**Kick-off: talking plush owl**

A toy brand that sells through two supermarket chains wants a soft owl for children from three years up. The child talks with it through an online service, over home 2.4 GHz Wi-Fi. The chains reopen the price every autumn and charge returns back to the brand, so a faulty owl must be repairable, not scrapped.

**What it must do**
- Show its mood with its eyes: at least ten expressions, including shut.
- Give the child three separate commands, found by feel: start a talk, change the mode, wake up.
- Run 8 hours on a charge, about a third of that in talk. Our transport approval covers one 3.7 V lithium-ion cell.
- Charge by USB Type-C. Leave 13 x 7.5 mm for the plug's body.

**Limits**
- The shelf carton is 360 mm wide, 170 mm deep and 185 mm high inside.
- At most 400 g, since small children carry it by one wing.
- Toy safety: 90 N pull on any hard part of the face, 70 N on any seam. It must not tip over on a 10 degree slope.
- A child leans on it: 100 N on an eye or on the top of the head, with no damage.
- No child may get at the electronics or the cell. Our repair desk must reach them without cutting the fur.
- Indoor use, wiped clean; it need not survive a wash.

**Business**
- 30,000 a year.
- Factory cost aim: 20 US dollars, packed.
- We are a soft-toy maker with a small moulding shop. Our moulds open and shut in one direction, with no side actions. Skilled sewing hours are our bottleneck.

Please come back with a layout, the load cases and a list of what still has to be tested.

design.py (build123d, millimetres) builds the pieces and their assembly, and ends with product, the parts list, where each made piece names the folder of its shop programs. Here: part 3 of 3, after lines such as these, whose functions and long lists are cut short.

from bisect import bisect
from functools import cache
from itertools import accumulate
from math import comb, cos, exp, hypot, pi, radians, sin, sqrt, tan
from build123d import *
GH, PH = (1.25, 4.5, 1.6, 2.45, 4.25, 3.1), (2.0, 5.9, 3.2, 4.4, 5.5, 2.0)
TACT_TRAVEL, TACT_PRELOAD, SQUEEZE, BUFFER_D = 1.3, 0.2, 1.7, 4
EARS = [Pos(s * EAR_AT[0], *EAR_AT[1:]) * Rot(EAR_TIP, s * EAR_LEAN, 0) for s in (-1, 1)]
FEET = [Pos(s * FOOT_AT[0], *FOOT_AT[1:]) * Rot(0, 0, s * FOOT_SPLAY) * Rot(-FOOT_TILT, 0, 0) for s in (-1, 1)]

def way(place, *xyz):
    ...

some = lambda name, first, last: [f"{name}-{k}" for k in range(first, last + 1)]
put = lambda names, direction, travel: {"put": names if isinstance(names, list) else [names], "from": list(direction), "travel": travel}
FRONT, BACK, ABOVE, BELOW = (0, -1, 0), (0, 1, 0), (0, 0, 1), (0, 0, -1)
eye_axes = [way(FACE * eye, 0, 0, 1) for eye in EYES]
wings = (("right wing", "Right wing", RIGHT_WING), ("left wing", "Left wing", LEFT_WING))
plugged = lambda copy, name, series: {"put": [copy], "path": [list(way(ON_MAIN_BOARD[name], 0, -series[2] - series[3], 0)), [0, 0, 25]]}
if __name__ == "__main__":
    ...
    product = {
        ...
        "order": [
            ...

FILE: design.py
            {"group": "face", "steps": [
                {"put": ["Face plate-1"]},
                *(put(f"{name}-{k}", axis, 15) for k, axis in enumerate(eye_axes, 1) for name in ("Eye ring", "White trim", "Black trim")),
                put("Beak-1", FRONT, 10), put("Long screw-1", BACK, 25),
                *(put(f"{name}-{k}", -axis, 25) for k, axis in enumerate(eye_axes, 1) for name in ("Lens", "Screen gasket")),
                put("@screens", BACK, 25), put(some("Short screw", 1, 4), BACK, 15),
                put("@eye board", BACK, 15), put(some("Short screw", 5, 6), BACK, 15),
                put("@ruff", BACK, 30), put("Face filling-1", BACK, 30), put("Fur clamp-1", BACK, 20), put(some("Long screw", 2, 7), BACK, 25),
                put("Harness plug-2", BACK, 10), {"put": ["Cable tie-1"], "in_place": "tied"}]},
            {"group": "main board", "steps": [
                {"put": ["Main board-1"]}, put(["USB socket-1", "Radio module-1", "Harness socket-1", "Switch socket-1", "Cell socket-1", *some("Lead socket", 1, 2)], ABOVE, 10),
                put(["Key switch-1", "Key plunger-1"], ABOVE, 10)]},
            {"group": "microphone", "steps": [{"put": ["Microphone boot-1"]}, put("Microphone-1", BACK, 6)]},
            {"group": "lid", "steps": [
                {"put": ["Core lid-1"]}, *(put(name, BELOW, 25) for name in ("Speaker gasket-1", "Speaker-1", "Speaker clamp-1", some("Short screw", 9, 10)))]},
            {"group": "cell", "steps": [{"put": ["Cell-1"]}, put(some("Cell pad", 1, 2), ABOVE, 5)]},
            {"group": "core", "steps": [
                {"put": ["Core base-1"]}, *({"put": [f"End pad-{k}"], "path": [[-5 * s, 0, 0], [0, 0, 35]]} for k, s in ((1, -1), (2, 1))),
                *(put(name, ABOVE, 35) for name in ("@cell", "@main board", some("Short screw", 7, 8), "Power key-1", "Light pipe-1")),
                plugged("Harness plug-1", "eyes", GH), plugged("Switch plug-1", "switches", GH), put(some("Strain relief", 1, 2), ABOVE, 15),
                put("@microphone", ABOVE, 15), plugged("Lead plug-1", "microphone", GH), plugged("Lead plug-2", "speaker", GH), plugged("Cell plug-1", "cell", PH),
                put("@lid", ABOVE, 30), put(some("Long screw", 8, 11), BELOW, 45)]},
            {"group": "pocket", "steps": [
                {"put": ["Lining-1"]}, put("Pocket-1", FRONT, 10), put("Speaker net-1", ABOVE, 10), put("Care label-1", BACK, 10), put("@core", BACK, 70), put("Core strap-1", BACK, 10)]},
            *({"group": f"{side.lower()} flap", "steps": [{"put": [f"{side} flap-1"]}, put(f"{side} wadding-1", direction, 60)]} for side, direction in (("Upper", BELOW), ("Lower", ABOVE))),
            {"group": "cushion", "steps": [{"put": ["Back cushion-1"]}, put("@capsule 3", ABOVE, 25), put("Front cushion-1", FRONT, 30)]},
            {"put": ["Left back panel-1"]}, put("Right back panel-1", (-1, 0, 0), 20),
            *(put(name, FRONT, 120) for name in ("@pocket", "@cushion", "Left front panel-1", "Right front panel-1")),
            *(put(f"@{body}", (s, 0, 0), 20) for (body, _, _), s in zip(wings, (-1, 1))),
            *(put(f"@ear {k}", way(ear, 0, 0, 1), 20) for k, ear in enumerate(EARS, 1)),
            *(put(f"@foot {k}", way(foot, 0, -1, 0), 40) for k, foot in enumerate(FEET, 1)),
            put("@face", FRONT, 40), put(["Upper zip tape-1", "Lower zip tape-1", "Zip slider-1"], BACK, 20), put("@lower flap", BACK, 20), put("@upper flap", BACK, 20),
        ],
        "show": [
            {"move": {"crown button": SQUEEZE}, "seconds": 0.3}, {"move": {"crown button": 0}, "light": True, "seconds": 0.5},
            {"move": {"left wing": 18, "left wing button": SQUEEZE}, "seconds": 0.7}, {"move": {"left wing": 0, "left wing button": 0}, "seconds": 0.5},
            {"move": {"right wing": 26, "right wing button": SQUEEZE}, "seconds": 0.7}, {"move": {"right wing": 0, "right wing button": 0}, "seconds": 0.5},
            {"move": {"left wing": 30, "right wing": 38}, "seconds": 0.7}, {"move": {"left wing": -19, "right wing": -11}, "seconds": 0.7},
            {"move": {"left wing": 30, "right wing": 38}, "seconds": 0.7}, {"move": {"left wing": 0, "right wing": 0}, "seconds": 0.7},
        ],
        "spec": {"size": [325, 150, 165], "grams": 300, "volts": 3.7, "run_hours": 8,
                 "loads": [*({"on": copy, "newtons": 90, "way": list(FRONT)} for copy in ("Beak-1", "Lens-1")),
                           {"on": "Lens-2", "newtons": 100, "way": list(BACK)}, {"joint": "crown button", "newtons": 100}]},
    }
